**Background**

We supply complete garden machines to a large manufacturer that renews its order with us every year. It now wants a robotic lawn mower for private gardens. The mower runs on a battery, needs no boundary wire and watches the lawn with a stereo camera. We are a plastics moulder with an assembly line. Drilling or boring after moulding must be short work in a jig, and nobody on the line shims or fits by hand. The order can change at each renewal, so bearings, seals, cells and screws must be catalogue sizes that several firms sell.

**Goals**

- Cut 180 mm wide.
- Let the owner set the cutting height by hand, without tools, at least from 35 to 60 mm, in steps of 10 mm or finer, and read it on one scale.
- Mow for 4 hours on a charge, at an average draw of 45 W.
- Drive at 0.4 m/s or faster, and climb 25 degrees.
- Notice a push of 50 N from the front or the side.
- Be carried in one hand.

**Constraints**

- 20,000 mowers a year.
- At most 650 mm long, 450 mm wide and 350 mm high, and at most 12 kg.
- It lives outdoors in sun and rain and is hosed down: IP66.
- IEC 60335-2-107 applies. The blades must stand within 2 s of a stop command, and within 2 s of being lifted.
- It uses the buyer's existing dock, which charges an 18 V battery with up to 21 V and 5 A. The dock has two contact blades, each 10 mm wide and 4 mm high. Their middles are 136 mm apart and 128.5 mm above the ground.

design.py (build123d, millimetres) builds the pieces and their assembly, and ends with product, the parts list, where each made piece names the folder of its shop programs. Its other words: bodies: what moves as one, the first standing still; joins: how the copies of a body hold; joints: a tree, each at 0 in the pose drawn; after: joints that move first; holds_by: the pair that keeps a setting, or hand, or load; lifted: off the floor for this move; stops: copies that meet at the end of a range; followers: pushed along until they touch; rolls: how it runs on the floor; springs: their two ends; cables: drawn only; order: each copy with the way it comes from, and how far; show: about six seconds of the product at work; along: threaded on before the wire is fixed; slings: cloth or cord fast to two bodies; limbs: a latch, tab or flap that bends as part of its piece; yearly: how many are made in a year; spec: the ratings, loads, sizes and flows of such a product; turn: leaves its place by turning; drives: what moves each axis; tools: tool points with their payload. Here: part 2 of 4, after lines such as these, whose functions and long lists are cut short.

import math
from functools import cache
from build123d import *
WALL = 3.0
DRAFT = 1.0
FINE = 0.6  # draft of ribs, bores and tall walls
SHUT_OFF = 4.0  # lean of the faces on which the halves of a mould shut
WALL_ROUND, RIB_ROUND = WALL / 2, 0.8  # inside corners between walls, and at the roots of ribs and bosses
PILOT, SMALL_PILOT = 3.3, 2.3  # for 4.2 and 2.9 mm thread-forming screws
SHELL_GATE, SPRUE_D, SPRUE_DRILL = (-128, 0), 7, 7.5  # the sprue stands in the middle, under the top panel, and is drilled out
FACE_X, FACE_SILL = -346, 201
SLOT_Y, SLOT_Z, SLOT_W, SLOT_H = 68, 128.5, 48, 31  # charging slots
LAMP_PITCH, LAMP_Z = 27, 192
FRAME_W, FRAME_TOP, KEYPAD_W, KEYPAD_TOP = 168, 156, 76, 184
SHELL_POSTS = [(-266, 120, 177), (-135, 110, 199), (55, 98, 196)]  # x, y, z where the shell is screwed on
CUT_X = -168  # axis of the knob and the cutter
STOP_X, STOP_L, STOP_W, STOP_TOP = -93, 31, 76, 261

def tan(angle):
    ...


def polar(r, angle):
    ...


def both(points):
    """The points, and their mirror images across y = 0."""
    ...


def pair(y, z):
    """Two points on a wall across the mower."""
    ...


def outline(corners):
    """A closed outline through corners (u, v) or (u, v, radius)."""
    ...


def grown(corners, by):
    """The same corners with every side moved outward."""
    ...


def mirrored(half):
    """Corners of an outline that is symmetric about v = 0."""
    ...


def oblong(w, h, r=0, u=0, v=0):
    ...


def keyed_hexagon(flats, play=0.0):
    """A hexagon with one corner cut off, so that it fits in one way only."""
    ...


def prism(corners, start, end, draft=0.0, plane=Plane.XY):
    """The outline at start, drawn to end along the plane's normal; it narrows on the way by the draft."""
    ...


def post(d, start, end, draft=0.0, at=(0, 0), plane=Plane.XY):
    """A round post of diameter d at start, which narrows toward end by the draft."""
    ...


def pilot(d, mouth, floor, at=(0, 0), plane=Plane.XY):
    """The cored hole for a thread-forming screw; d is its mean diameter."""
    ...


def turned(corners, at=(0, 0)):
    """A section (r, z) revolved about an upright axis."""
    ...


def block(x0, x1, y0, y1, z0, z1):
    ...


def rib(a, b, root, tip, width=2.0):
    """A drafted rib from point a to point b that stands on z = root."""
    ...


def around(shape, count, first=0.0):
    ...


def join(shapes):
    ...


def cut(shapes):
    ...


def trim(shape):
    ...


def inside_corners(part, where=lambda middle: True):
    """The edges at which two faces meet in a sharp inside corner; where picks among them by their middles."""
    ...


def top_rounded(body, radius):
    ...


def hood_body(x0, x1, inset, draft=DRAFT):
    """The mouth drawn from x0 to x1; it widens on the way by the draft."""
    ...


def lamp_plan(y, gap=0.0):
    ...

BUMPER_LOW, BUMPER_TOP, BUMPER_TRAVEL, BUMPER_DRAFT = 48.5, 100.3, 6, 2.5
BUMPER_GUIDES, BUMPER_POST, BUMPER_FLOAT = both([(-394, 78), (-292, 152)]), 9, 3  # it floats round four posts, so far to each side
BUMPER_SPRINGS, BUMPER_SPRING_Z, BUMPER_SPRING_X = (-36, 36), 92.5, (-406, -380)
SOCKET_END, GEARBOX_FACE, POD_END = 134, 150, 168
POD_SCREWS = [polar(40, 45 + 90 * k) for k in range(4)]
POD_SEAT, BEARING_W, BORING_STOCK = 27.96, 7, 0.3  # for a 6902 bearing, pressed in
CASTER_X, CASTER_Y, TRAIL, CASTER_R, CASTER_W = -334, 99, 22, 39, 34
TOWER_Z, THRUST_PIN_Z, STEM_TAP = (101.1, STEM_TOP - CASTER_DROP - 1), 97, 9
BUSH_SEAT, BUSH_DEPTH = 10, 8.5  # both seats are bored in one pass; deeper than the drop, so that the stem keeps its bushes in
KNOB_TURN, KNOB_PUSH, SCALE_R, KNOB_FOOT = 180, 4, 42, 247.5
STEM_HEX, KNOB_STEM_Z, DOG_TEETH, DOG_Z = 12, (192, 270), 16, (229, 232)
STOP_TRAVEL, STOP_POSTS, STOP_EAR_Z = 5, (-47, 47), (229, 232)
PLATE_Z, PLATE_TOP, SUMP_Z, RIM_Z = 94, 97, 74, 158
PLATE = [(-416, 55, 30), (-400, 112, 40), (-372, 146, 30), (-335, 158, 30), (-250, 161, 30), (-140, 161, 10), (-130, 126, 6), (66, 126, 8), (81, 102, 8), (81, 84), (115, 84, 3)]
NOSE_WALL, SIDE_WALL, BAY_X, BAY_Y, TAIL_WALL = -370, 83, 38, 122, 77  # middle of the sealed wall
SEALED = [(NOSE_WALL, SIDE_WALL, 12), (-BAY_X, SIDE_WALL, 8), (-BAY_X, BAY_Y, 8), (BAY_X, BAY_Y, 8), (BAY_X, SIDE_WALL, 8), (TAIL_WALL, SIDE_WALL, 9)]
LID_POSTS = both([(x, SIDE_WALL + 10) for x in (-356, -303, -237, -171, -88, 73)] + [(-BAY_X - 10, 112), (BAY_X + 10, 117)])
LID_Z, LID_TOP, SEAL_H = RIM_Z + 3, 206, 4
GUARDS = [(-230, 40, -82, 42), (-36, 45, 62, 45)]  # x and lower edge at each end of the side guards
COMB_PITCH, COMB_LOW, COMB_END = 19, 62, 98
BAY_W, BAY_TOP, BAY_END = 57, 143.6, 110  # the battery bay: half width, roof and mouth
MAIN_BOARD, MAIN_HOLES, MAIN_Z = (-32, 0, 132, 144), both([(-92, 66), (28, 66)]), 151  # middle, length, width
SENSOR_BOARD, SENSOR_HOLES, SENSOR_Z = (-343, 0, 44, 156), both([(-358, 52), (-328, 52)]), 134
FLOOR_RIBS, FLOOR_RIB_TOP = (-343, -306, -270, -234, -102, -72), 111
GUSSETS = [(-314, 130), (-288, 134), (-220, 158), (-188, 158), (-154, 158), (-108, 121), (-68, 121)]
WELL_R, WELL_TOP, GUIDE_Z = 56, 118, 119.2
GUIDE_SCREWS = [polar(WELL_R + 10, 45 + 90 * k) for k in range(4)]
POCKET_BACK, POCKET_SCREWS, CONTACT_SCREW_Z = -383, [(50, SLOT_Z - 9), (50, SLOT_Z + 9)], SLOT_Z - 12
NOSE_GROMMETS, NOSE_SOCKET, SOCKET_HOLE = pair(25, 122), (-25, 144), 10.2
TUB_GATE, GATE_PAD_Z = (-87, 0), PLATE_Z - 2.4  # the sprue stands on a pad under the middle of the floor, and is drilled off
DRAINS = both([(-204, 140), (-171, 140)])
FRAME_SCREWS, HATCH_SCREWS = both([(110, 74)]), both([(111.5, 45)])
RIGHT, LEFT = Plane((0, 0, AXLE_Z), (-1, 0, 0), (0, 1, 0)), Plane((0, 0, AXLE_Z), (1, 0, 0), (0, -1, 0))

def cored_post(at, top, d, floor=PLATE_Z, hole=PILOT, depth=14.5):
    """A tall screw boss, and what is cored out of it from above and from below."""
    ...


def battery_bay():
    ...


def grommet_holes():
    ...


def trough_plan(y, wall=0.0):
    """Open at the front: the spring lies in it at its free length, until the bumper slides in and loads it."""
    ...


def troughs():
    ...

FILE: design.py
def tub_sockets():
    """The seats of the two motor pods, and their holes."""
    collar = turned([(0, BAY_Y), (33.6, BAY_Y), (33.6, BAY_Y + 0.9), (30.92, BAY_Y + 2.1, WALL), (30.8, SOCKET_END), (0, SOCKET_END)])
    bore = turned([(0, BAY_Y + 1.2), (26.88, BAY_Y + 1.2, WALL_ROUND), (27, SOCKET_END), (0, SOCKET_END)])
    solid, holes = [], []
    for side in (LEFT, RIGHT):
        solid += [side * collar, *(post(8.6, SOCKET_END, BAY_Y, -FINE, p, side) for p in POD_SCREWS)]
        holes += [side * bore, post(44, BAY_Y + 2, BAY_Y - 3, DRAFT, plane=side), *(pilot(PILOT, SOCKET_END, BAY_Y + 1, at=p, plane=side) for p in POD_SCREWS)]
    return solid, holes


def side_guards(front, low_front, rear, low_rear):
    slope = prism([(front - 1, PLATE_TOP), (front, low_front, 6), (rear, low_rear, 8), (rear + 1, PLATE_TOP)], -130, 130, plane=Plane.XZ)
    return [prism([(y - 1.8, PLATE_Z), (y - 1.1, 30), (y + 1.1, 30), (y + 1.8, PLATE_Z)], front - 5, rear + 5, plane=Plane.YZ) & slope for y in (-BAY_Y + 0.2, BAY_Y - 0.2)]


@cache
def tub_moulding():
    """As moulded, with stock in the seats of the casters' bushes."""
    sealed, sump, towers = mirrored(SEALED), mirrored(SEALED[2:]), both([(CASTER_X, CASTER_Y)])
    (low, high), seat = TOWER_Z, BUSH_SEAT / 2 - BORING_STOCK
    posts = [*(cored_post(p, LID_Z, 9) for p in LID_POSTS), *(cored_post(p, SENSOR_Z, 7.6, hole=SMALL_PILOT, depth=10) for p in SENSOR_HOLES),
             *(cored_post(p, MAIN_Z, 9.6, PLATE_Z if p[0] < -BAY_X else SUMP_Z, SMALL_PILOT, 10) for p in MAIN_HOLES),
             *(cored_post((CUT_X + x, y), GUIDE_Z, 9) for x, y in GUIDE_SCREWS)]
    with BuildPart() as tub:
        # plate, sealed wall, sump, cutter well and the guards beside it
        join(prism(mirrored(PLATE), PLATE_Z, PLATE_TOP, DRAFT))
        join(prism(grown(sealed, 1.9), PLATE_TOP, RIM_Z, FINE) - prism(grown(sealed, -1.9), PLATE_TOP, RIM_Z, -FINE))
        join([prism(grown(sump, 1.3), PLATE_Z, SUMP_Z, FINE), post(2 * WELL_R + 7, WELL_TOP, PLATE_Z + 1, -FINE, (CUT_X, 0)), *side_guards(*GUARDS[0])])
        fillet(inside_corners(tub.part), WALL_ROUND)
        cut(prism(grown(sump, -2.1), PLATE_TOP + WALL_ROUND, SUMP_Z + WALL, FINE))
        fillet(inside_corners(tub.part), WALL_ROUND)
        # the comb under the tail, the well's ribs and the caster towers
        fin = prism([(30, SUMP_Z + 1), (44, COMB_LOW, 6), (TAIL_WALL + 7, COMB_LOW, 8), (COMB_END, PLATE_Z + 0.2), (TAIL_WALL - 1, PLATE_Z + 0.2), (TAIL_WALL - 1, SUMP_Z + 1)], -90, 90, plane=Plane.XZ)
        join([rib((20, k * COMB_PITCH), (110, k * COMB_PITCH), PLATE_Z + 1, 55, 3.2) & fin for k in range(-4, 5)])
        join([rib((CUT_X + polar(WELL_R + 2, a)[0], polar(WELL_R + 2, a)[1]), (CUT_X + polar(r, a)[0], polar(r, a)[1]), PLATE_TOP - 1, 112) for a, r in ((0, 120), (90, 82), (180, 120), (270, 82))])
        for at in towers:
            join(turned([(0, PLATE_Z), (15.6, PLATE_Z), (15.3, low + 3, 2), (8.6, low + 3), (8.3, high), (0, high)], at))
            join([rib(*((at[0] + polar(r, a)[0], at[1] + polar(r, a)[1]) for r in (7, 14)), low + 2, high - 8) for a in (0, 180)])
            join([rib((at[0] + k, at[1]), (at[0] + k, math.copysign(SIDE_WALL, at[1])), PLATE_TOP - 1, high - 3, 2.9) for k in (-6.6, 6.6)])  # they box it in with the wall
        # ribs on the floor, and gussets out to the plate's edge
        join([rib((x, -SIDE_WALL), (x, SIDE_WALL), PLATE_TOP - 1, FLOOR_RIB_TOP, 2.4) for x in FLOOR_RIBS])
        join([rib((a, y), (b, y), PLATE_TOP - 1, FLOOR_RIB_TOP - 1, 2.4) for a, b in ((NOSE_WALL, FLOOR_RIBS[3]), (FLOOR_RIBS[4], -BAY_X - 1)) for y in (-32, 32)])
        ridge = prism(mirrored([(PLATE_TOP - 2, 170), (PLATE_TOP + 4, 170), (RIM_Z - 12, SIDE_WALL - 2)]), -400, 0, plane=Plane((0, 0, 0), (0, 0, 1), (1, 0, 0)))
        join([rib((x, math.copysign(SIDE_WALL, y)), (x, y), PLATE_TOP - 1, RIM_Z, 2.8) & ridge for x, y in both(GUSSETS)])
        join([rib((GUSSETS[2][0] - 24, y), (GUSSETS[4][0] + 6, y), PLATE_TOP - 1, FLOOR_RIB_TOP, 2.8) for y in (-GUSSETS[2][1], GUSSETS[2][1])])
        # screw bosses, their ties to the wall, the towers that carry the shell, and the battery's rails and stop
        join([body for body, _ in posts])
        join([rib(tuple(outline(sealed).closest_points((*p, 0))[0]), p, PLATE_TOP - 1, RIM_Z - 6, 2.6) for p in LID_POSTS])
        join([post(16.6, z, PLATE_Z + 1, -FINE, (x, y)) for x, y, z in both(SHELL_POSTS)])
        join([rib((PACK_STOP - 1.8, y), (TAIL_WALL - 1, y), SUMP_Z + 1, PLATE_TOP - 0.1, 2.4) for y in (-40, 0, 40)])
        join([rib((PACK_STOP - 1.5, -45), (PACK_STOP - 1.5, 45), SUMP_Z + 1, 109, 3), *(rib((36, y), (TAIL_WALL - 1, y), SUMP_Z + 1, 128, 3) for y in (-BAY_W - 1.4, BAY_W + 1.4))])
        fillet(inside_corners(tub.part, lambda p: not (p.X > 0 and abs(p.Y) < 45 and PLATE_TOP - 1 < p.Z < PLATE_TOP)), RIB_ROUND)  # the pack lies flat on its rails
        # rear guards, bumper guides, spring troughs, battery bay, motor seats, the nose's bosses and the sprue's pad
        motor_seats, motor_holes = tub_sockets()
        join([*side_guards(*GUARDS[1]),
              *(post(BUMPER_POST, BUMPER_TOP + 0.4, PLATE_Z, at=p) + post(BUMPER_POST, PLATE_Z, 87, DRAFT, p) for p in BUMPER_GUIDES),
              *(prism(trough_plan(y, 2.6), PLATE_Z, 85.5, DRAFT) for y in BUMPER_SPRINGS),
              prism(oblong(BAY_END - TAIL_WALL, 2 * BAY_W + 7.4, 0, (BAY_END + TAIL_WALL) / 2), PLATE_Z + 1, BAY_TOP + 3.2, FINE),
              *motor_seats,
              *(post(7, POCKET_BACK, NOSE_WALL, -DRAFT, p, Plane.YZ) for y, z in POCKET_SCREWS for p in ((y, z), (-y, z))),
              post(SPRUE_DRILL + 3.5, PLATE_Z, GATE_PAD_Z, 10, TUB_GATE)])
        fillet(inside_corners(tub.part, lambda p: TAIL_WALL < p.X < BAY_END + 1 and abs(p.Y) < BAY_W + 6 and PLATE_TOP - 0.1 < p.Z < BAY_TOP + 4), RIB_ROUND)
        # the hollows of well, towers, bosses, troughs, bay and motor seats; drains between the gussets; screw and cable holes
        cut([post(2 * WELL_R, WELL_TOP, PLATE_Z - 1, -FINE, (CUT_X, 0)),
             *(turned([(0, PLATE_Z), (12.8, PLATE_Z), (12.5, low, 1), (seat + 0.7, low), (seat, low + 0.6), (seat, high - 0.6), (seat + 0.7, high), (0, high)], at) for at in towers),
             *(post(11.4, z - WALL, PLATE_Z - 1, -FINE, (x, y)) + post(4.6, z - 4, z + 1, at=(x, y)) for x, y, z in both(SHELL_POSTS)),
             *(hole for _, holes in posts for hole in holes), *troughs(), battery_bay(), *motor_holes,
             *(post(6, PLATE_Z - 1, PLATE_TOP + 1, at=p) for p in DRAINS),
             *(pilot(PILOT, 101, 86, at=p) for p in BUMPER_GUIDES),
             *(post(3.4, 90, 99, at=p) for p in FRAME_SCREWS + HATCH_SCREWS),
             *(pilot(SMALL_PILOT, POCKET_BACK, NOSE_WALL - 1.5, at=p, plane=Plane.YZ) for y, z in POCKET_SCREWS for p in ((y, z), (-y, z))),
             *grommet_holes()])
    return tub.part


@cache
def make_tub():
    with BuildPart() as tub:
        join(tub_moulding())
        cut(turned([(0, GATE_PAD_Z), (SPRUE_DRILL / 2, GATE_PAD_Z), (0, GATE_PAD_Z + SPRUE_DRILL / 2 / tan(59))], TUB_GATE))
        cut([post(BUSH_SEAT, TOWER_Z[0] - 1, TOWER_Z[1] + 1, at=p) for p in both([(CASTER_X, CASTER_Y)])])
    return tub.part


def seal_plan():
    """The outline and the window of the lid's seal."""
    return grown(mirrored(SEALED), 2), grown(mirrored(SEALED), -2)


@cache
def lid_seal():
    """A cord of closed-cell silicone sponge, squeezed by a quarter with 0.3 N a mm: 20 N and 4 MPa on a lug of the lid, 7 MPa at the nose."""
    edge, window = seal_plan()
    with BuildPart() as seal:
        join(prism(edge, LID_Z, LID_Z - SEAL_H))
        cut(prism(window, LID_Z, LID_Z - SEAL_H))
    return seal.part


DOME_Y, DOME_TAIL, DOME_NOSE, SEAT_NOSE, CAMERA_SEAT = 76, 73.8, -300, -342, 197
GROOVE_ROUND = 0.4  # what the seal leaves free in its groove
VISION_BOARD, VISION_HOLES, VISION_Z = (-40, 0, 120, 84), both([(-95, 36), (15, 36)]), 194.6
CAMERA_SCREWS, CAMERA_CABLE = both([(-311, 50), (-333, 69)]), (-329, 0)  # the O-ring lies between the screws
KEYPAD_SEAT, KEYPAD_RIM, KEY_BOARD_X, KEY_PEGS, GASKET_Z = 74.6, 76.6, 78, pair(13.5, 189), 183.2
KEYPAD_SCREWS, KEYPAD_EAR_X = pair(44.5, GASKET_Z), (83, 85.5)  # driven from behind, outside the gasket, into blind bosses
LID_VENT, LID_SOCKET = (8, -57), (48, 0)  # the vent is near the buzzer, and lets its sound out


def lid_domes(inset):
    """The long dome, the camera's lower seat ahead of it, and the turret over the drum."""
    foot = LID_Z + (0 if inset else WALL)

    def dome(nose, tail, top, corner, edge):
        leans = ((z, 0.75 * (z - foot) / (LID_TOP - inset - foot)) for z in (foot, top - inset))
        return top_rounded(Solid.make_loft([Plane.XY.offset(z) * outline(mirrored([(x, DOME_Y - inset - 4 * lean, corner - inset) for x in (nose + inset + lean, tail - inset - lean)]))
                                            for z, lean in leans], ruled=True), edge)

    turret = turned([(0, 200), (52 - inset, 200), (51.6 - inset, DRUM_TOP + 7 - inset, WALL + WALL_ROUND - inset), (23 - inset, DRUM_TOP + 7 - inset), (22.6 - inset, DOG_Z[1] + 3 - inset), (0, DOG_Z[1] + 3 - inset)], (CUT_X, 0))
    return [dome(DOME_NOSE, DOME_TAIL, LID_TOP, 12, WALL + WALL_ROUND - inset), dome(SEAT_NOSE, DOME_NOSE + 30, CAMERA_SEAT, 6, WALL_ROUND), turret]


def keypad_holes():
    return [prism(oblong(34, 14, 2, 0, 177.5), DOME_TAIL - 5, KEY_BOARD_X, -DRAFT, Plane.YZ), *(pilot(SMALL_PILOT, KEYPAD_EAR_X[0], KEYPAD_SEAT, p, Plane.YZ) for p in KEYPAD_SCREWS)]


@cache
def make_lid():
    sealed, (dog, roof) = mirrored(SEALED), DOG_Z
    lugs = [prism(oblong(11, 15, 5, x, y - math.copysign(2, y)) if abs(y) < 100 else oblong(15, 11, 5, x - math.copysign(2, x), y), LID_Z, LID_Z + WALL, DRAFT) for x, y in LID_POSTS]
    with BuildPart() as lid:
        join([prism(grown(sealed, 4.4), LID_Z, LID_Z + WALL, DRAFT), *lid_domes(0)])
        fillet(inside_corners(lid.part, lambda p: not CAMERA_SEAT - WALL < p.Z < LID_TOP - 1), WALL_ROUND)
        cut(lid_domes(WALL))
        join(prism(grown(sealed, 4.4), LID_Z, LID_Z - 6, DRAFT) - prism(grown(sealed, -4.4), LID_Z, LID_Z - 6, -DRAFT))
        cut(top_rounded((prism(grown(sealed, 2.4), LID_Z, LID_Z - 6, -DRAFT) - prism(grown(sealed, -2.4), LID_Z, LID_Z - 6, DRAFT)).solid(), GROOVE_ROUND))
        # ribs keep the seal squeezed between the screws, and carry a blow on the stop key; bosses of the vision board
        join([rib((SEAT_NOSE + 1.5, y), (NOSE_WALL - 2, y), LID_Z + 2, LID_Z + 15, 2.2) for y in (-48, -16, 16, 48)])
        join([rib((x, math.copysign(DOME_Y - 2, y)), (x, y), LID_Z + 2, LID_Z + 15, 2.2) for x, y in both([(-16, BAY_Y + 2), (16, BAY_Y + 2)])])
        join([rib((STOP_X + k, -67), (STOP_X + k, 67), LID_TOP - 1, LID_TOP + 14, 2.2) for k in (-11, 11)])
        join([post(6.6, VISION_Z, LID_TOP - 2, -DRAFT, p) for p in VISION_HOLES])
        fillet(inside_corners(lid.part, lambda p: p.Z < LID_Z + 16 or LID_TOP - WALL - 0.1 < p.Z < LID_TOP + 1), RIB_ROUND)
        # lugs, the keypad's seat, and the guides of the stop key's foot
        join([*lugs, prism(oblong(80, 40, 0, 0, 183), DOME_TAIL - 2, KEYPAD_SEAT, 2, Plane.YZ),
              *(Pos(STOP_X, 0) * guide for guide in around(rib((7.1, 0), (11.2, 0), LID_TOP - 1, LID_TOP + 13.5, 2.2), 4))])
        # the knob's tower: seal seat, ribs that the pushed knob lands on, lock teeth
        join([post(31, roof + 2, roof + 10, DRAFT, (CUT_X, 0)),
              *(Pos(CUT_X, 0) * stop for stop in around(rib((14.4, 0), (19.4, 0), roof + 2, KNOB_FOOT - KNOB_PUSH, 2.4), 6)),
              *(Pos(CUT_X, 0) * tooth for tooth in around(prism([(11, -0.75), (20.5, -2.2), (20.5, 2.2), (11, 0.75)], roof, dog + 0.2, 3), DOG_TEETH, 180 / DOG_TEETH))])
        # posts of the stop key, bosses of camera and key board, ribs that back the O-ring's groove, and the rim that locates the keypad's gasket
        window = Pos(0, 0, GASKET_Z) * prism(grown(gasket_plan()[1], -0.2), KEYPAD_SEAT, KEYPAD_RIM - 0.3, DRAFT, Plane.YZ)
        join([*(post(8, STOP_EAR_Z[1], LID_TOP - 1, -FINE, (STOP_X, y)) for y in STOP_POSTS),
              *(post(7, CAMERA_SEAT - 12.5, CAMERA_SEAT - 2, -DRAFT, p) for p in CAMERA_SCREWS),
              *(rib((SEAT_NOSE + 2.5, y), (DOME_NOSE + 3, y), CAMERA_SEAT - 2, CAMERA_SEAT - 11, 2.2) for y in (-9, 9)),
              *(post(d, KEY_BOARD_X, KEYPAD_SEAT - 1, -DRAFT, p, Plane.YZ) for d, spots in ((4.8, KEY_PEGS), (3.4, pair(26, KEY_Z))) for p in spots),
              *(post(3, KEY_BOARD_X, KEY_BOARD_X + 4, 2, p, Plane.YZ) for p in KEY_PEGS),
              *(post(7, KEYPAD_EAR_X[0], DOME_TAIL - 2, -DRAFT, p, Plane.YZ) for p in KEYPAD_SCREWS),
              window - Pos(0, 0, GASKET_Z) * prism(grown(gasket_plan()[1], -1.7), KEYPAD_SEAT, KEYPAD_RIM, -DRAFT, Plane.YZ)])
        # holes of screws, knob stem and its seal, camera cable, vent, socket and keypad; the O-ring's groove
        cut([*(post(4.6, LID_Z - 1, LID_Z + 4, at=p) for p in LID_POSTS),
             *(hole for y in STOP_POSTS for hole in cored_post((STOP_X, y), STOP_EAR_Z[1], 8, LID_TOP - 3, SMALL_PILOT, 10)[1]),
             *(pilot(SMALL_PILOT, VISION_Z, LID_TOP - 1.8, at=p) for p in VISION_HOLES),
             *(pilot(SMALL_PILOT, CAMERA_SEAT, CAMERA_SEAT - 10.5, at=p) for p in CAMERA_SCREWS),
             post(15.5, roof - 1, roof + 4, at=(CUT_X, 0)), post(26, roof + 3, roof + 11, at=(CUT_X, 0)), post(11.4, CAMERA_SEAT - 4, CAMERA_SEAT + 1, at=CAMERA_CABLE),
             *(post(d, LID_TOP - 4, LID_TOP + 1, at=p) for d, p in ((10, LID_VENT), (SOCKET_HOLE, LID_SOCKET))), *keypad_holes(),
             turned([(6.7, CAMERA_SEAT - 1.5), (9.3, CAMERA_SEAT - 1.5), (9.3, CAMERA_SEAT), (6.7, CAMERA_SEAT)], CAMERA_CABLE)])
    return lid.part


# ---------------------------------------------------------------- cutter and its lift: about the cutter's axis
# What rises and falls has its heights at the 70 mm setting. It stands CUT_TRAVEL lower, where the pointer reads 30 mm.

CUT_HEIGHT, CUT_TRAVEL, TIP_R, BLADE_R = 70, 40, 90, 64
BLADE_L, BLADE_W, BLADE_T = 35, 18, 0.6
DISC_Z, DISC_R, SHIELD_Z, SHIELD_R = CUT_HEIGHT + 2, 75, 84.3, 102  # the blades swing on sleeves, 2 long, under the disc
BEAD, BEAD_SQUEEZE, BEAD_Z = 3.5, 0.9, WELL_TOP - 3  # a bead at each end of the bellows seals it: on the cup's foot, and in the well's bore
CUP_Z, CUP_TOP, CUP_R, MOTOR_Z, MOTOR_L = SHIELD_Z + WALL + BEAD - BEAD_SQUEEZE, 200, 36.5, 101, 55
SPIGOT_R, SPIGOT_Z, SPIGOT_WALL = WELL_R - BEAD + BEAD_SQUEEZE, BEAD_Z - 3, 2.4  # under the guide's flange, it presses the upper bead outward
GUIDE_FOOT, GUIDE_FLANGE, GUIDE_BORE, GUIDE_RAILS, RAIL_STOCK = 91, WELL_R + 6, 2 * CUP_R + 0.25, 6, 0.45
SHIELD_RIM, SHIELD_SLOTS = CUT_HEIGHT - 4, 40
SHIELD_SKIRT = [(SHIELD_R + 0.6, SHIELD_RIM), (SHIELD_R + 0.6 - (CUT_HEIGHT + 3 - SHIELD_RIM) * tan(SHUT_OFF), CUT_HEIGHT + 3)]  # its outside, on which the mould shuts in the slots
LUG_Z, LUG_R, LUG_REACH, DRUM_Z, DRUM_TOP, DRUM_R = 191.3, 5, 44.2, GUIDE_Z + 3, 206, 41.2
DRUM_CHAMFER, DRUM_OPENING = 1.2, 16  # the chamfer clears the round at the guide's flange; the roof is open so many degrees past the ramp's half turn
HUB_Z, SET_SCREW_Z = (DISC_Z, DISC_Z + 3, 80.5, 89.5), 85
MOTOR_SCREWS = [polar(19, 90 * k) for k in range(4)]
SHIELD_ANGLES = [90 * k + a for k in range(4) for a in (30, 60)]  # in pairs, which leaves room for a driver at the motor's screws
SHIELD_SCREWS = [polar(28, a) for a in SHIELD_ANGLES]
DISC_SCREWS = [polar(15, 60 + 120 * k) for k in range(3)]
BLADE_ANGLES = (0, 120, 240)


@cache
def guide_moulding():
    """As moulded, with stock on its rails."""
    waist = GUIDE_BORE / 2 - RAIL_STOCK
    low, high = (waist + abs(z - GUIDE_Z) * tan(FINE) for z in (GUIDE_FOOT, CUP_TOP))
    crests = turned([(low, GUIDE_FOOT), (38.6, GUIDE_FOOT), (38.6, CUP_TOP), (high, CUP_TOP), (waist, GUIDE_Z)])
    rail = rib((35, 0), (40, 0), GUIDE_Z, GUIDE_FOOT, 3.6) + rib((35, 0), (40, 0), GUIDE_Z, CUP_TOP, 3.6)
    with BuildPart() as guide:
        join(turned([(37.3, GUIDE_FOOT), (39.2, GUIDE_FOOT), (39.5, GUIDE_Z, WALL_ROUND), (GUIDE_FLANGE, GUIDE_Z), (GUIDE_FLANGE, DRUM_Z), (40.6, DRUM_Z, DRUM_CHAMFER),
                     (39.75, CUP_TOP), (37.85, CUP_TOP), (37, GUIDE_Z)]))
        join(turned([(SPIGOT_R - SPIGOT_WALL, GUIDE_Z), (SPIGOT_R - SPIGOT_WALL + 0.2, SPIGOT_Z), (SPIGOT_R - 1.1, SPIGOT_Z), (SPIGOT_R, SPIGOT_Z + 2, 2), (SPIGOT_R + 0.1, GUIDE_Z)]))
        join(around(rail & crests, GUIDE_RAILS, 180 / GUIDE_RAILS))
        join(around(prism(oblong(16, 12, 5, WELL_R + 8), GUIDE_Z, DRUM_Z, DRAFT), 4, 45))
        cut([post(4.6, GUIDE_Z - 1, DRUM_Z + 1, at=p) for p in GUIDE_SCREWS])
        cut(prism(oblong(20, 2 * LUG_R + 0.4, 0, CUP_R), LUG_Z - LUG_R - CUT_TRAVEL - 0.6, CUP_TOP + 1, -FINE))
    return guide.part


@cache
def make_guide():
    """It reaches down into the bellows, and holds the cup on bored rails, over 69 mm at every cut. With the lug 43 mm off the axis,
    friction takes a third of the lifting force at 0.2 (acetal on PBT), and locks only above 0.7."""
    with BuildPart() as guide:
        join(guide_moulding())
        cut(post(GUIDE_BORE, GUIDE_FOOT, CUP_TOP))
    return guide.part


def ramp_height(angle):
    """The cam's face: half a turn of the knob, anticlockwise, lifts the cutter by its travel."""
    lean = math.atan(CUT_TRAVEL / math.radians(KNOB_TURN) / DRUM_R)
    return LUG_Z - LUG_R / math.cos(lean) - CUT_TRAVEL * (1 + angle / KNOB_TURN)


def drum_bore():
    return [post(2 * DRUM_R, DRUM_Z, DRUM_TOP - WALL, FINE), post(2 * (DRUM_R + DRUM_CHAMFER), DRUM_Z, DRUM_Z + 2 * DRUM_CHAMFER, 45)]


def drum_window():
    """The room over the ramp. Its two ends stop the lug; they and its inner side lean as shut-offs."""
    sections, lug, top = [], math.degrees(math.asin((LUG_R - 0.15) / DRUM_R)), DRUM_TOP + 6
    for k in range(14):
        angle = lug - k * (KNOB_TURN + 2 * lug) / 13
        z = ramp_height(angle)
        lean = (top - z) * tan(SHUT_OFF)
        skew = lean * (1 - k / 6.5)
        sections.append(Rot(0, 0, angle) * Wire.make_polygon([(40, 0, z), (48, 0, z), (48, skew, top), (40 - lean, skew, top)]))
    return Solid.make_loft(sections)


@cache
def make_drum():
    opening = [(0, 0), polar(70, KNOB_TURN - DRUM_OPENING), (-70, -70), (70, -70), polar(70, DRUM_OPENING)]
    with BuildPart() as drum:
        join(post(2 * DRUM_R + 6.6, DRUM_Z, DRUM_TOP, FINE))
        cut(drum_bore())
        cut(prism(opening, DRUM_TOP - 4, DRUM_TOP + 1) & post(2 * DRUM_R - 1.6, DRUM_TOP - 4, DRUM_TOP + 1) - post(48, 190, 220))
        cut(drum_window())
        join([post(19, DRUM_TOP - 1, 186, FINE), turned([(21.5, DRUM_TOP - 1), (23.6, DRUM_TOP - 1), (23.5, DRUM_TOP + 3.2), (21.6, DRUM_TOP + 3.2)])])
        cut(prism(keyed_hexagon(STEM_HEX, 0.3), DRUM_TOP, 185, FINE))
    return drum.part


def cup_lug(inset):
    """It rides on the drum's ramp, and leads the motor's cables out."""
    section = [(-LUG_R + inset - 0.05, CUP_TOP + inset), (-LUG_R + inset + 0.09, LUG_Z - LUG_R + inset, LUG_R - inset - 0.2), (LUG_R - inset - 0.09, LUG_Z - LUG_R + inset, LUG_R - inset - 0.2), (LUG_R - inset + 0.05, CUP_TOP + inset)]
    return prism(section, 34.5 - 2 * inset, LUG_REACH + inset, plane=Plane.YZ)


def cup_body():
    """Parallel, from a split mould, with a lead-in at its foot."""
    return turned([(0, CUP_Z), (CUP_R - 0.6, CUP_Z), (CUP_R, CUP_Z + 1), (CUP_R, CUP_TOP), (0, CUP_TOP)])


@cache
def make_cup():
    with BuildPart() as cup:
        join([cup_body(), cup_lug(0)])
        cut([post(2 * (CUP_R - 2.4), CUP_TOP, MOTOR_Z, FINE), post(2 * CUP_R - 7, CUP_Z, MOTOR_Z - WALL, FINE), cup_lug(2.2)])
        join(post(27, MOTOR_Z - 2, MOTOR_Z - 10, DRAFT))
        fillet(inside_corners(cup.part, lambda p: p.Z < MOTOR_Z + 1), WALL_ROUND)
        join([post(7, SHIELD_Z + WALL, MOTOR_Z - 2, -DRAFT, p) for p in SHIELD_SCREWS])
        join([Rot(0, 0, a) * rib((30.5, 0), (34, 0), MOTOR_Z - 2, CUP_Z + BEAD_SQUEEZE + 0.3, 3) for a in SHIELD_ANGLES])
        cut([post(22, MOTOR_Z - WALL, MOTOR_Z - 11), post(16.2, MOTOR_Z - 4, MOTOR_Z + 1), *(post(4.5, MOTOR_Z - 4, MOTOR_Z + 1, at=p) for p in MOTOR_SCREWS)])
        cut([pilot(SMALL_PILOT, SHIELD_Z + WALL, MOTOR_Z - 2, at=p) for p in SHIELD_SCREWS])
    return cup.part


BELLOWS_FOLDS, BELLOWS_R, BELLOWS_FLANGE = 5, (45.5, 53.5), GUIDE_Z - WELL_TOP
BELLOWS_FOOT = SHIELD_Z + WALL + BELLOWS_FLANGE - CUT_TRAVEL

FOLD_CREST, FOLD_ROOT, FOLD_WALL = 0.6, 0.15, 0.8  # half heights of a fold's crest and root, and the rubber between them


def bellows_line():
    """Middle of the bellows' wall, from the cup's flange to the collar in the well."""
    low, high = BELLOWS_FOOT + FOLD_ROOT, SPIGOT_Z - FOLD_CREST
    step = (high - low) / (2 * BELLOWS_FOLDS)
    return [(BELLOWS_R[(k + 1) % 2], low + k * step) for k in range(2 * BELLOWS_FOLDS + 1)]


@cache
def make_bellows():
    """Soft EPDM, 40 Shore A, with walls of 0.85: moulded as long as at the lowest cut; about 3 N fold it by the whole travel, and the cutter weighs 9 N."""
    def face(side, crest_r):
        return [(r + side * FOLD_WALL / 2, z + way * (FOLD_CREST if r == crest_r else FOLD_ROOT)) for r, z in bellows_line() for way in (-1, 1)]

    outside, inside = face(1, BELLOWS_R[1])[1:], face(-1, BELLOWS_R[0])
    low, flange, sleeve = BELLOWS_FOOT - BELLOWS_FLANGE, WELL_R + 3.5, WELL_R - BELLOWS_FLANGE
    rim, sole = WELL_R + BEAD_SQUEEZE / 2, low - BEAD_SQUEEZE / 2  # each bead is squeezed from both sides; the upper one holds itself in the well
    collar = [(rim, BEAD_Z - 1.2, 1), (rim, BEAD_Z + 1.2, 1), (WELL_R, BEAD_Z + 2), (WELL_R, WELL_TOP), (flange, WELL_TOP), (flange, GUIDE_Z), (sleeve, GUIDE_Z),
              (sleeve, BEAD_Z + 2, 0.5), (rim - BEAD, BEAD_Z + 1.2, 1), (rim - BEAD, BEAD_Z - 1.2)]
    foot = [(CUP_R, BELLOWS_FOOT, 0.5), (CUP_R, sole + BEAD, 0.5), (32, sole + BEAD, 0.5), (32, sole, 0.5), (CUP_R, sole, 0.5), (CUP_R + 0.5, low)]
    with BuildPart() as bellows:
        join(turned([(outside[0][0], low), *outside, *collar, *inside[::-1], *foot]))
    return bellows.part


@cache
def make_shield():
    """Its skirt ends 4 mm under the blades at every setting; the slots let grass in, and no finger."""
    with BuildPart() as shield:
        join(turned([(23.5, SHIELD_Z), (SHIELD_R - 12, SHIELD_Z, 6), (SHIELD_R - 2.6, CUT_HEIGHT + 2), (SHIELD_R - 2.4, SHIELD_RIM), *SHIELD_SKIRT,
                     (SHIELD_R - 10.4, SHIELD_Z + WALL, 9), (23.5, SHIELD_Z + WALL)]))
        cut(around(prism(oblong(8, 7, 0, SHIELD_R - 1), SHIELD_RIM, CUT_HEIGHT + 1, 5), SHIELD_SLOTS, 180 / SHIELD_SLOTS))
        cut([post(3.3, SHIELD_Z - 1, SHIELD_Z + 4, at=p) for p in SHIELD_SCREWS])
    return shield.part


@cache
def make_blade_disc():
    top = DISC_Z + WALL
    with BuildPart() as disc:
        join(turned([(8.05, DISC_Z), (DISC_R, DISC_Z), (DISC_R - 0.2, top + 4), (DISC_R - 2.4, top + 4), (DISC_R - 2.5, top), (8.05, top)]))
        join(around(rib((34, 0), (DISC_R - 1.5, 0), top - 1, top + 3.5), 9, 20))
        join([post(11, top - 1, DISC_Z + 9.5, DRAFT, polar(BLADE_R, a)) for a in BLADE_ANGLES])
        cut([post(5, DISC_Z, DISC_Z + 10, at=polar(BLADE_R, a)) for a in BLADE_ANGLES] + [post(4.5, DISC_Z, top, at=p) for p in DISC_SCREWS])
    return disc.part


HUB_SPIGOT, HUB_FLANGE, HUB_BODY, MOTOR_SHAFT, SHAFT_SHOULDER = 16, 42, 20, 8, 10


@cache
def make_disc_hub():
    low, face, back, top = HUB_Z
    with BuildPart() as hub:
        with BuildSketch(Plane.XZ):
            Polygon((0, low), (HUB_SPIGOT / 2 - 0.5, low), (HUB_SPIGOT / 2, low + 0.5), (HUB_SPIGOT / 2, face), (HUB_FLANGE / 2, face), (HUB_FLANGE / 2, back), (HUB_BODY / 2, back),
                    (HUB_BODY / 2, top - 0.5), (HUB_BODY / 2 - 0.5, top), (0, top), align=None)
        revolve(axis=Axis.Z)
        cut([post(MOTOR_SHAFT, low, top), post(4, 0, HUB_BODY, at=(0, SET_SCREW_Z), plane=Plane.YZ), *(post(4, face, back, at=p) for p in DISC_SCREWS)])
    return hub.part


BLADE_HOLE, BLADE_BEVEL = 6.3, 18


def blade_plan():
    return oblong(BLADE_L, BLADE_W, 0.5, TIP_R - BLADE_R - BLADE_L / 2)


@cache
def make_blade():
    """A razor blade with both long edges ground; it swings about its hole."""
    land = BLADE_T / tan(BLADE_BEVEL)
    with BuildPart() as blade:
        join(prism(blade_plan(), 0, BLADE_T))
        cut(post(BLADE_HOLE, 0, BLADE_T))
        trim(prism(mirrored([(0, BLADE_W / 2), (BLADE_T, BLADE_W / 2 - land)]), -20, 40, plane=Plane((0, 0, 0), (0, 0, 1), (1, 0, 0))))
    return blade.part


@cache
def make_cutter_motor():
    with BuildPart() as motor:
        join(turned([(5.1, MOTOR_Z - 2), (8, MOTOR_Z - 2), (8, MOTOR_Z), (28.5, MOTOR_Z), (28.5, MOTOR_Z + 9), (27.8, MOTOR_Z + 9), (27.8, MOTOR_Z + MOTOR_L - 12), (28.5, MOTOR_Z + MOTOR_L - 12),
                     (28.5, MOTOR_Z + MOTOR_L, 3), (0, MOTOR_Z + MOTOR_L), (0, MOTOR_Z + 20), (5.1, MOTOR_Z + 20)]))
        cut([post(4, MOTOR_Z, MOTOR_Z + 8, at=p) for p in MOTOR_SCREWS])
    return motor.part


@cache
def make_cutter_shaft():
    """The hub stops on its shoulder, which sets the blades' height."""
    end, shoulder = MOTOR_SHAFT / 2 - 0.01, SHAFT_SHOULDER / 2
    with BuildPart() as shaft:
        join(turned([(0, 73), (3.5, 73), (end, 73.5), (end, HUB_Z[3]), (shoulder - 0.3, HUB_Z[3]), (shoulder, HUB_Z[3] + 0.8), (shoulder, MOTOR_Z + 19.9), (0, MOTOR_Z + 19.9)]))
        cut(block(3.3, 5, -5, 5, SET_SCREW_Z - 4, SET_SCREW_Z + 4))  # a closed flat: a loose set screw still holds the disc on
    return shaft.part


# ---------------------------------------------------------------- camera

LENS_Y, LENS_Z = 35.5, 224.5
CAMERA_FRONT, CAMERA_BACK = FACE_X + 2.5, -319
CAMERA_RIM = CAMERA_FRONT + 0.7  # the faceplate lies on a lip, and is bonded to the rim behind it with elastic glue
CAMERA = [(-65, CAMERA_SEAT, 3), (65, CAMERA_SEAT, 3), (60, 241, 7), (-60, 241, 7)]
MODULE_X, MODULE_SCREWS = -329, pair(50, LENS_Z)
CAMERA_EAR_T, CAMERA_EAR_END, CAMERA_HOLE, MODULE_PILOT = 4, -305, 10, 7
GLASS_SEAT, GLASS_LEDGE, LENS_GAP = 2.5, 1.2, 1  # the glass lies on a ledge


@cache
def make_faceplate():
    with BuildPart() as plate:
        join(hood_body(FACE_X, CAMERA_FRONT, 1.1))
        trim(block(-400, -300, -100, 100, CAMERA_SEAT + 0.5, 260))
        # its rib enters the housing, which holds it in place while the glue sets
        join(prism(grown(CAMERA, -2.45), CAMERA_FRONT, CAMERA_FRONT + 1.6, 10, Plane.YZ) - prism(grown(CAMERA, -3.95), CAMERA_FRONT, CAMERA_FRONT + 2, plane=Plane.YZ))
        join([post(17.6, CAMERA_FRONT, FACE_X + GLASS_SEAT + GLASS_LEDGE, DRAFT, (y, LENS_Z), Plane.YZ) for y in (-LENS_Y, LENS_Y)])
        bezel = turned([(0, -0.1), (15.5, -0.1), (15, 0.4), (11, 0.6), (9.5, 1.3), (7.05, 1.3), (7.05, GLASS_SEAT), (5.8, GLASS_SEAT), (5.8, 5), (0, 5)])
        cut([Plane((FACE_X, y, LENS_Z), z_dir=(1, 0, 0)) * bezel for y in (-LENS_Y, LENS_Y)])
    return plate.part


@cache
def camera_casting():
    """As cast, with stock under its foot."""
    low = [(y, z - 0.9 * (z == CAMERA_SEAT), r) for y, z, r in CAMERA]
    with BuildPart() as casting:
        join(prism(low, CAMERA_RIM, CAMERA_BACK, 1.0, Plane.YZ))
        join(prism(grown(CAMERA, -1), CAMERA_RIM, CAMERA_FRONT, 5, Plane.YZ) & prism(oblong(140, 40, 0, 0, CAMERA_SEAT + 26), CAMERA_RIM, CAMERA_FRONT, 5, Plane.YZ))
        join([prism(oblong(11, CAMERA_EAR_T + 0.7, 0, y, CAMERA_SEAT + CAMERA_EAR_T / 2 - 0.05), CAMERA_BACK - 1, CAMERA_EAR_END, 1.0, Plane.YZ) for _, y in CAMERA_SCREWS[:2]])
        join([prism(oblong(12, CAMERA_EAR_T + 0.9, 0, y - math.copysign(1.5, y), CAMERA_SEAT + CAMERA_EAR_T / 2 - 0.08), CAMERA_RIM, x + 5, 1.0, Plane.YZ) for x, y in CAMERA_SCREWS[2:]])
        join([prism(oblong(2.4, 30, 1, 10 * k, 221), CAMERA_BACK - 1, CAMERA_BACK + 9, 1.5, Plane.YZ) for k in range(-4, 5)])
        cut(prism(grown(CAMERA, -2.2), CAMERA_FRONT, CAMERA_BACK - 2.4, 2.0, Plane.YZ))
        join([post(6.4, MODULE_X, CAMERA_BACK - 1.5, -2, p, Plane.YZ) for p in MODULE_SCREWS])
    return casting.part


@cache
def make_camera_housing():
    with BuildPart() as housing:
        join(camera_casting())
        cut(block(-400, -300, -100, 100, 190, CAMERA_SEAT))
        cut([post(CAMERA_HOLE, CAMERA_SEAT - 1, CAMERA_SEAT + 5, at=CAMERA_CABLE), *(post(3.3, CAMERA_SEAT - 1, CAMERA_SEAT + 6, at=p) for p in CAMERA_SCREWS)])
        cut([post(SMALL_PILOT, MODULE_X, MODULE_X + MODULE_PILOT, at=p, plane=Plane.YZ) for p in MODULE_SCREWS])
    return housing.part


@cache
def make_stereo_module():
    """Two imagers on one board, with M12 x 0.5 lenses."""
    with BuildPart() as module:
        join(prism(oblong(108, 22, 2, 0, LENS_Z), MODULE_X, MODULE_X - 1.6, plane=Plane.YZ))
        join([prism(oblong(16, 16, 1, y, LENS_Z), MODULE_X - 1.6, MODULE_X - 7, plane=Plane.YZ) + post(13.6, MODULE_X - 7, FACE_X + GLASS_SEAT + GLASS_LEDGE + LENS_GAP, at=(y, LENS_Z), plane=Plane.YZ) for y in (-LENS_Y, LENS_Y)])
        cut([post(3.2, MODULE_X + 1, MODULE_X - 3, at=p, plane=Plane.YZ) for p in MODULE_SCREWS])
    return module.part


@cache
def make_lens_glass():
    with BuildPart() as glass:
        join(turned([(0, 0), (7, 0), (7, 1.2), (4, 1.9, 9), (0, 2.1)]))
    return glass.part


# ---------------------------------------------------------------- charging contacts: x as in the mower, y and z from the middle of a slot

POCKET_FLOOR, POCKET_MOUTH = POCKET_BACK - 2.5, [(-413.5, -32), (-401, 32)]
CONTACT_T, CONTACT_BASE, CONTACT_LEG, CONTACT_WING, CONTACT_H = 0.25, 11.4, 14, 14, (-7, 13.5)
CONTACT_LEAN, CONTACT_FLARE, CONTACT_BEND, CONTACT_HOLE = 8, 55, 1.6, 3.2
POCKET_ROUND, CONTACT_TAB = 1.1, 16
CONTACT_STOP, CONTACT_STOP_Z = 6.3, 4  # the ribs behind the jaw
CONTACT_FOOT = CONTACT_BASE / 2 - CONTACT_BEND * tan(45 + CONTACT_LEAN / 2)  # half of the jaw's flat floor


def jaw_backs():
    """Ribs that follow leg and wing, 2 mm behind them: they take an off-centre blade's push, and steer the mower in."""
    knee, tip = CONTACT_LEG - 1, 8
    section = [(POCKET_FLOOR + 0.5, CONTACT_STOP), (POCKET_FLOOR - knee, CONTACT_STOP + 0.15), (POCKET_FLOOR - knee - tip / tan(CONTACT_FLARE), CONTACT_STOP + tip), (POCKET_FLOOR + 0.5, CONTACT_STOP + tip + 0.4)]
    blades = [prism(oblong(60, 2.2, 0, 0, z), POCKET_FLOOR + 0.5, -420, FINE, Plane.YZ) for z in (-CONTACT_STOP_Z, CONTACT_STOP_Z)]
    return [prism([(x, side * y) for x, y in section], -10, 10) & blade for side in (-1, 1) for blade in blades]


@cache
def make_charge_pocket():
    """Its mouth follows the nose; turned over, it serves the other slot."""
    with BuildPart() as pocket:
        join(prism(oblong(SLOT_W + 5, SLOT_H + 6.5, 6), POCKET_BACK, -416, -DRAFT, Plane.YZ))
        cut(prism(oblong(SLOT_W + 0.6, SLOT_H + 2.1, 4), POCKET_FLOOR, -417, -DRAFT, Plane.YZ))
        fillet(inside_corners(pocket.part), POCKET_ROUND)
        cut(prism(oblong(2 * CONTACT_FOOT + 1, 2 * CONTACT_TAB + 0.6), POCKET_FLOOR, POCKET_FLOOR - WALL, -DRAFT, Plane.YZ))  # the contact's tab lies flat
        cut(prism([*POCKET_MOUTH, (-430, 32), (-430, -32)], -30, 30))
        join(jaw_backs())
        spots = [(0, s * (SLOT_Z - CONTACT_SCREW_Z)) for s in (-1, 1)]
        join([post(6.6, POCKET_BACK - 1, POCKET_BACK + 8, DRAFT, p, Plane.YZ) for p in spots])
        join([prism(oblong(1.4, 6, 0, s * (CONTACT_FOOT + 0.9), z), POCKET_FLOOR + 0.5, POCKET_FLOOR - 1.2, DRAFT, Plane.YZ) for _, z in spots for s in (-1, 1)])
        cut([pilot(SMALL_PILOT, POCKET_FLOOR, POCKET_BACK + 9, at=p, plane=Plane.YZ) for p in spots])
        cut([post(3.3, POCKET_FLOOR, POCKET_BACK, at=(y - SLOT_Y, z - SLOT_Z), plane=Plane.YZ) for y, z in POCKET_SCREWS])
        cut(post(4, POCKET_FLOOR, POCKET_BACK, plane=Plane.YZ))
    return pocket.part


def contact_plane():
    return Plane((POCKET_FLOOR, 0, 0), (0, 0, 1), (-1, 0, 0))


def contact_tab():
    """Half of the tab that is screwed down between two ribs of the pocket."""
    return [(CONTACT_H[0] + 1, CONTACT_FOOT), (CONTACT_H[0], CONTACT_FOOT), (-CONTACT_TAB, CONTACT_FOOT, 1)]


@cache
def make_charge_contact():
    """A jaw, 8 mm open at rest. The dock's 10 x 4 blade spreads each leg by 1 mm, with 5 N and 370 MPa; at 740 MPa it lies on the pocket's ribs.
    The wings lead the blade in. z is toward the dock, x is up."""
    t, r = CONTACT_T, CONTACT_BEND
    leg, normal = Vector(*polar(1, 90 + CONTACT_LEAN)), Vector(*polar(t, CONTACT_LEAN))
    root = Vector(CONTACT_BASE / 2, t)
    knee = root + leg * CONTACT_LEG
    tip = knee + Vector(*polar(CONTACT_WING, 90 - CONTACT_FLARE))
    corners = [(root + Vector(t * tan(45 + CONTACT_LEAN / 2), -t), r + t), (knee + normal - leg * (t * tan((CONTACT_FLARE + CONTACT_LEAN) / 2)), r),
               (tip + Vector(*polar(t, -CONTACT_FLARE)), 0), (tip, 0), (knee, r + t), (root, r)]
    side = [(p.X, p.Y, radius) for p, radius in corners]
    with BuildPart() as contact:
        join(prism([*side, *((-c[0], *c[1:]) for c in side[::-1])], *CONTACT_H, plane=Plane.YZ))
        join(prism(mirrored(contact_tab()), 0, t))
        cut(post(CONTACT_HOLE, -1, 1, at=(CONTACT_SCREW_Z - SLOT_Z, 0)))
    return contact.part


# ---------------------------------------------------------------- battery, hatch and keypad

CELL_D, CELL_L, CELL_PITCH, PACK_X, PACK_Z = 21.1, 70, 22.3, 26.5, 120.25
CELLS = [((k - 2) * CELL_PITCH, s * CELL_PITCH / 2) for k in range(5) for s in (-1, 1)]
HOLDER_LIP, HOLDER_DEPTH, LINK_T, LINK_H, LINK_HOLE = 1.5, 12, 0.3, 30, 8
PACK_L, PACK_WALL, PACK_CAP_H, PACK_GRIP, SLEEVE_T = CELL_L + 2 * HOLDER_LIP, 1.5, 8, 7.5, 0.15
PACK_STOP, PACK_SOCKET, PROTECTION, CELL_RING_T = PACK_X - PACK_WALL - 0.2, (5.2, 15), (80, 28, 5), 0.3
HATCH_W, HATCH_TOP, HATCH_X, FRAME_X, FRAME_FRONT, HATCH_SEAM_Z = 132, 147, 116, 115, 92, 138.5
PLUG_X = PACK_X + PACK_L + PACK_WALL + 0.3
HATCH_SEAL_X = (PLUG_X + 2, PLUG_X + 6)
MAT_T, MAT_SQUEEZE, GASKET_T = 1.5, 0.3, 3
KEY_PITCH, KEY_Z, KEY_W, KEY_FACE, KEYPAD_LOW, LAMP_HOOD = 19, 174.5, 12, 99.5, 164.4, 88.8


def holder_window():
    return prism(oblong(5 * CELL_PITCH - 4.7, LINK_H + 3, 2), 0, HOLDER_LIP)


def pack_plan():
    return oblong(5 * CELL_PITCH + 1.3, 2 * CELL_PITCH + 1.5, 4)


@cache
def make_cell_holder():
    """z runs along the cells, which stop on two lips."""
    with BuildPart() as holder:
        join(prism(pack_plan(), HOLDER_LIP + HOLDER_DEPTH, 0, FINE))
        cut([post(CELL_D + 0.25, HOLDER_LIP, HOLDER_LIP + HOLDER_DEPTH, -FINE, p) for p in CELLS])
        cut(holder_window())
        cut([post(size, HOLDER_LIP + HOLDER_DEPTH, floor, DRAFT, ((k - 1.5) * CELL_PITCH, y)) for k in range(4) for size, floor, y in ((7.6, 0, 0), (4, HOLDER_LIP, -19.8), (4, HOLDER_LIP, 19.8))])
        cut([post(4, HOLDER_LIP + HOLDER_DEPTH, 0, DRAFT, (x, 0)) for x in (-53, 53)])
    return holder.part


def end_cover():
    """A plate that shuts a holder's window, with two ribs that locate it there; z is outward."""
    reach = (5 * CELL_PITCH - 4.7) / 2 - 0.75
    return [prism(pack_plan(), 0, PACK_WALL, DRAFT), *(prism(oblong(1.3, LINK_H - 2, 0, x), 0, -0.8, 5) for x in (-reach, reach))]


@cache
def make_pack_cover():
    """Covers the front links, and holds the socket in a collar."""
    at = (CELL_PITCH / 2, 0)
    with BuildPart() as cover:
        join(end_cover())
        join(prism(grown(oblong(*PACK_SOCKET, 1, *at), 1.5), PACK_WALL, PACK_WALL + 4, DRAFT))
        cut([prism(grown(oblong(*PACK_SOCKET, 1, *at), 0.05), PACK_WALL, PACK_WALL + 5, -FINE), prism(oblong(5, 9, 2, *at), PACK_WALL, -1)])
    return cover.part


def cap_room():
    return prism(oblong(PROTECTION[0] + 5, PROTECTION[1] + 5, 2), 0, PACK_CAP_H - PACK_WALL, 2)


@cache
def make_pack_cap():
    """Covers the rear links, and holds the protection board 2.7 mm clear of them. The pack is drawn out by its tab."""
    with BuildPart() as cap:
        join(end_cover())
        join(prism(oblong(PROTECTION[0] + 8, PROTECTION[1] + 8, 3.5), PACK_WALL, PACK_CAP_H, 2))
        join(prism(oblong(50, 2, 0.8), PACK_CAP_H, PACK_CAP_H + PACK_GRIP, DRAFT))
        join([prism(oblong(1.6, 10, 0.6, x), PACK_CAP_H, PACK_CAP_H + PACK_GRIP, DRAFT) for x in (-24.6, 24.6)])
        cut(cap_room())
        fillet(inside_corners(cap.part, lambda p: p.Z > 0.1), RIB_ROUND)
    return cap.part


@cache
def make_pack_sleeve():
    with BuildPart() as sleeve:
        join(prism(grown(pack_plan(), SLEEVE_T), 0, PACK_L))
        cut(prism(pack_plan(), 0, PACK_L))
    return sleeve.part


@cache
def make_cell():
    """The plus cap is on top. An insulating ring lies round it, between the link and the can's shoulder."""
    with BuildPart() as cell:
        join([post(CELL_D, 0, CELL_L - CELL_RING_T), post(9, CELL_L - CELL_RING_T, CELL_L)])
    return cell.part


def link_plan(columns):
    return oblong(columns * CELL_PITCH - 8, LINK_H, 2)


def link_plate(columns):
    with BuildPart() as link:
        join(prism(link_plan(columns), 0, LINK_T))
        cut(post(LINK_HOLE, 0, LINK_T))
    return link.part


@cache
def make_link_plate():
    return link_plate(2)


@cache
def make_end_plate():
    return link_plate(1)


def plug_plan(inset=0.0):
    return oblong(2 * (BAY_W - 1.2 - inset), BAY_TOP - PLATE_TOP - 2 * (1.2 + inset), 3 - inset, 0, (BAY_TOP + PLATE_TOP) / 2)


@cache
def make_battery_hatch():
    face = [(-HATCH_W / 2, PLATE_Z + 1), (HATCH_W / 2, PLATE_Z + 1), (HATCH_W / 2, HATCH_TOP, 7), (-HATCH_W / 2, HATCH_TOP, 7)]
    with BuildPart() as hatch:
        join([prism(face, HATCH_X, HATCH_X + 1.5, plane=Plane.YZ), prism(face, HATCH_X + 1.5, HATCH_X + 3, 25, Plane.YZ)])
        cut(prism(oblong(HATCH_W + 2, 1.2, 0, 0, HATCH_SEAM_Z), HATCH_X + 2.2, HATCH_X + 4, -10, Plane.YZ))
        join(prism(grown(plug_plan(), 0.2), HATCH_X, PLUG_X, FINE, Plane.YZ))
        join(prism(grown(plug_plan(), 1.1), HATCH_X, HATCH_SEAL_X[1], FINE, Plane.YZ))  # the seal's shoulder
        cut(prism(plug_plan(2), HATCH_X, PLUG_X - 1, -FINE, Plane.YZ))
        fillet(inside_corners(hatch.part, lambda p: abs(p.X - HATCH_X) < 0.1), RIB_ROUND)
        join([prism(oblong(5.6, 11.6, 0, y, PLATE_TOP + 5.35), HATCH_X, x - 3.3, DRAFT, Plane.YZ) for x, y in HATCH_SCREWS])
        cut([pilot(SMALL_PILOT, PLATE_Z, PLATE_TOP + 9, at=p) for p in HATCH_SCREWS])
    return hatch.part


@cache
def make_hatch_seal():
    """A wedge: it leads into the bay, and seals on a narrow crest."""
    front, back = HATCH_SEAL_X
    with BuildPart() as seal:
        join(Solid.make_loft([Plane.YZ.offset(x) * outline(grown(plug_plan(), height)) for x, height in ((front, 0.9), (back - 1.2, 2), (back, 2))], ruled=True))
        cut(prism(grown(plug_plan(), -0.1), front, back, plane=Plane.YZ))
    return seal.part


@cache
def make_pack_socket():
    """XT30 socket with two signal pins for the thermistor; z is the way its plug comes from."""
    with BuildPart() as socket:
        join([prism(oblong(*PACK_SOCKET, 1), 0, 6), prism(grown(oblong(*PACK_SOCKET, 1.7), -0.7), 6, 12.4)])
    return socket.part


@cache
def make_battery_plug():
    with BuildPart() as plug:
        join(prism(oblong(*PACK_SOCKET, 1), 6, 19.7))
        cut(prism(grown(oblong(*PACK_SOCKET, 1.73), -0.73), 6, 12.6))
    return plug.part


def frame_body(inset):
    w, top = FRAME_W / 2 - inset, FRAME_TOP - inset
    arch_way = prism([(-w, 80), (w, 80), (w, top, 18 - inset), (-w, top, 18 - inset)], FRAME_FRONT, 130, 1.5, Plane.YZ)
    side = prism([(80, PLATE_TOP), (FRAME_X + 0.8 - inset, PLATE_TOP), (FRAME_X - 0.4 - inset, FRAME_TOP - 4 - 0.5 * inset), (FRAME_X - 5.2 - 0.5 * inset, top + 1), (80, top + 1)], -100, 100, plane=Plane.XZ)
    return arch_way & side


@cache
def make_battery_frame():
    with BuildPart() as frame:
        join(frame_body(0))
        cut(frame_body(2.6))
        fillet(inside_corners(frame.part), WALL_ROUND)
        seams = [prism(oblong(w, h, 0, side * y, z), 130, 80, 0.6, Plane.YZ) for side in (-1, 1) for w, h, y, z in ((2, 20, HATCH_W / 2 - 2, HATCH_TOP + 8), (24, 2, FRAME_W / 2 - 8, HATCH_SEAM_Z))]
        cut([seam - frame_body(0.7) for seam in seams])
        cut(prism([(-BAY_W - 4.8, 90), (BAY_W + 4.8, 90), (BAY_W + 4.2, BAY_TOP + 1.5), (-BAY_W - 4.2, BAY_TOP + 1.5)], 100, 130, plane=Plane.YZ))
        join([prism(oblong(6.8, 30, 0, y, PLATE_TOP - 2), FRAME_X - 1, x - 3.2, DRAFT, Plane.YZ) & frame_body(1.2) for x, y in FRAME_SCREWS])
        cut([pilot(SMALL_PILOT, PLATE_TOP, PLATE_TOP + 11.5, at=p) for p in FRAME_SCREWS])
    return frame.part


def key_plan(k, gap=0.0):
    return oblong(KEY_W + 2 * gap, KEY_W + 2 * gap, 2.5 + gap, (k - 1.5) * KEY_PITCH, KEY_Z)


def keypad_body(inset):
    """A deep hood for the keys, and over it a shallow one for the lamps."""
    w, top, front = KEYPAD_W / 2 + 0.4 - inset, KEYPAD_TOP + 0.4 - inset, KEY_FACE + (0 if inset else 2.2)
    keys = Solid.make_loft([Plane.YZ.offset(x) * outline([(lean - w, low), (w - lean, low), (w - lean, top - lean, 4.5 - inset), (lean - w, top - lean, 4.5 - inset)])
                            for x, lean, low in ((KEYPAD_RIM, 0, KEYPAD_LOW + inset), (front, 0.45, KEYPAD_LOW + (inset + 0.45 if inset else -0.35)))], ruled=True)
    lamps = prism(oblong(KEYPAD_W - 2 - 2 * inset, 29.4 - 2 * inset, 4.5 - inset, 0, 186.7), KEYPAD_RIM, LAMP_HOOD - inset, DRAFT, Plane.YZ)
    return [keys, lamps]


@cache
def make_keypad_housing():
    with BuildPart() as housing:
        join(keypad_body(0))
        bib = prism([(KEY_FACE, FRAME_TOP), (KEY_FACE + 4.2, FRAME_TOP), (KEY_FACE + 2.4, KEYPAD_TOP - 4), (KEY_FACE, KEYPAD_TOP - 4)], -50, 50, plane=Plane.XZ)
        join(bib & prism(oblong(KEYPAD_W - 0.3, 40, 0, 0, FRAME_TOP + 20.5), KEY_FACE, KEY_FACE + 5, DRAFT, Plane.YZ))
        join([prism(oblong(12, 8, 3, y - math.copysign(2, y), z), *KEYPAD_EAR_X, plane=Plane.YZ) for y, z in KEYPAD_SCREWS])
        join([prism(oblong(1.8, 8, 0, y, z), KEYPAD_EAR_X[0], KEYPAD_RIM, DRAFT, Plane.YZ) for y, z in pair(KEYPAD_W / 2 - 0.2, GASKET_Z)])
        cut([post(3.3, *KEYPAD_EAR_X, at=p, plane=Plane.YZ) for p in KEYPAD_SCREWS])
        cut(keypad_body(1.8))
        cut([prism(key_plan(k, 0.3), KEY_FACE - 1, KEY_FACE + 6, -DRAFT, Plane.YZ) for k in range(4)])
        cut([prism(lamp_plan(k * LAMP_PITCH), LAMP_HOOD - 4, LAMP_HOOD + 1, -DRAFT, Plane.YZ) for k in (-1, 0, 1)])
        join([post(6, KEY_BOARD_X + BOARD_T, LAMP_HOOD - 1, -DRAFT, p, Plane.YZ) for p in KEY_PEGS])
        cut([pilot(3.2, KEY_BOARD_X, LAMP_HOOD - 1.8, at=p, plane=Plane.YZ) for p in KEY_PEGS])
    return housing.part


@cache
def make_keymat():
    """Each key is hollow round its plunger, so that its face gives while the mat stays clamped."""
    keys = [((k - 1.5) * KEY_PITCH, KEY_Z) for k in range(4)]
    with BuildPart() as mat:
        join(prism(oblong(72, 15.2, 2.7, 0, KEY_Z - 0.1), KEY_FACE, KEY_FACE - MAT_T, plane=Plane.YZ))
        join([prism(key_plan(k), KEY_FACE, KEY_FACE + 4.6, DRAFT, Plane.YZ) for k in range(4)])
        cut([prism(key_plan(k, -1.1), KEY_FACE - MAT_T, KEY_FACE + 3.6, DRAFT, Plane.YZ) for k in range(4)])
        join([post(5.6, KEY_FACE + 4, KEY_BOARD_X + BOARD_T + SWITCH_H + 0.3, DRAFT, p, Plane.YZ) for p in keys])
    return mat.part


@cache
def make_key_frame():
    """Bonded into the housing; its rim squeezes the mat's edge by a fifth"""
    face = KEY_FACE - MAT_T + MAT_SQUEEZE
    with BuildPart() as frame:
        join(keypad_body(1.94)[0])
        trim(block(face - 3.6, face, -50, 50, 150, 200))
        cut(prism(oblong(69.4, 12.6, 1.6, 0, KEY_Z - 0.1), face, face - 0.8, 3, Plane.YZ))
        cut([post(7.6, face - 4, face, DRAFT, ((k - 1.5) * KEY_PITCH, KEY_Z), Plane.YZ) for k in range(4)])
    return frame.part


def gasket_plan():
    """The outline and the window of the keypad's gasket."""
    return oblong(78, 38.2, 1), oblong(69, 31.4, 3)


@cache
def make_keypad_gasket():
    """Closed-cell EPDM foam, squeezed by a third"""
    edge, window = gasket_plan()
    with BuildPart() as gasket:
        join(prism(edge, 0, GASKET_T))
        cut(prism(window, 0, GASKET_T))
    return gasket.part


# ---------------------------------------------------------------- boards: bare, about their middles

BOARD_T, BOARD_HOLE = 1.6, 3.2
KEY_BOARD, KEY_BOARD_Z, SWITCH_H = (70, 30), 183.5, 5
SPREADER_T, SPREADER_GAP = 2, 5


def holes_of(board, holes):
    return [(x - board[0], y - board[1]) for x, y in holes]


KEY_HOLES = [(y, z - KEY_BOARD_Z) for y, z in KEY_PEGS]


def bare_board(length, width, holes, thickness=BOARD_T):
    with BuildPart() as board:
        with BuildSketch():
            RectangleRounded(length, width, 3)
            with Locations(*holes):
                Circle(BOARD_HOLE / 2, mode=Mode.SUBTRACT)
        extrude(amount=thickness)
    return board.part


def make_main_board():
    return bare_board(*MAIN_BOARD[2:], holes_of(MAIN_BOARD, MAIN_HOLES))


def make_vision_board():
    return bare_board(*VISION_BOARD[2:], holes_of(VISION_BOARD, VISION_HOLES))


def make_sensor_board():
    return bare_board(*SENSOR_BOARD[2:], holes_of(SENSOR_BOARD, SENSOR_HOLES))


def make_key_board():
    return bare_board(*KEY_BOARD, KEY_HOLES)


def spreader_plan():
    """An H that covers the computing module and leaves the board's connectors free."""
    x, y = VISION_BOARD[2] / 2, VISION_BOARD[3] / 2
    return mirrored([(-34, 29, 3), (-x, 29, 3), (-x, y, 3), (x, y, 3), (x, 29, 3), (34, 29, 3)])


@cache
def make_heat_spreader():
    with BuildPart() as plate:
        join(prism(spreader_plan(), 0, SPREADER_T))
        cut([post(BOARD_HOLE, 0, SPREADER_T, at=p) for p in holes_of(VISION_BOARD, VISION_HOLES)])
    return plate.part
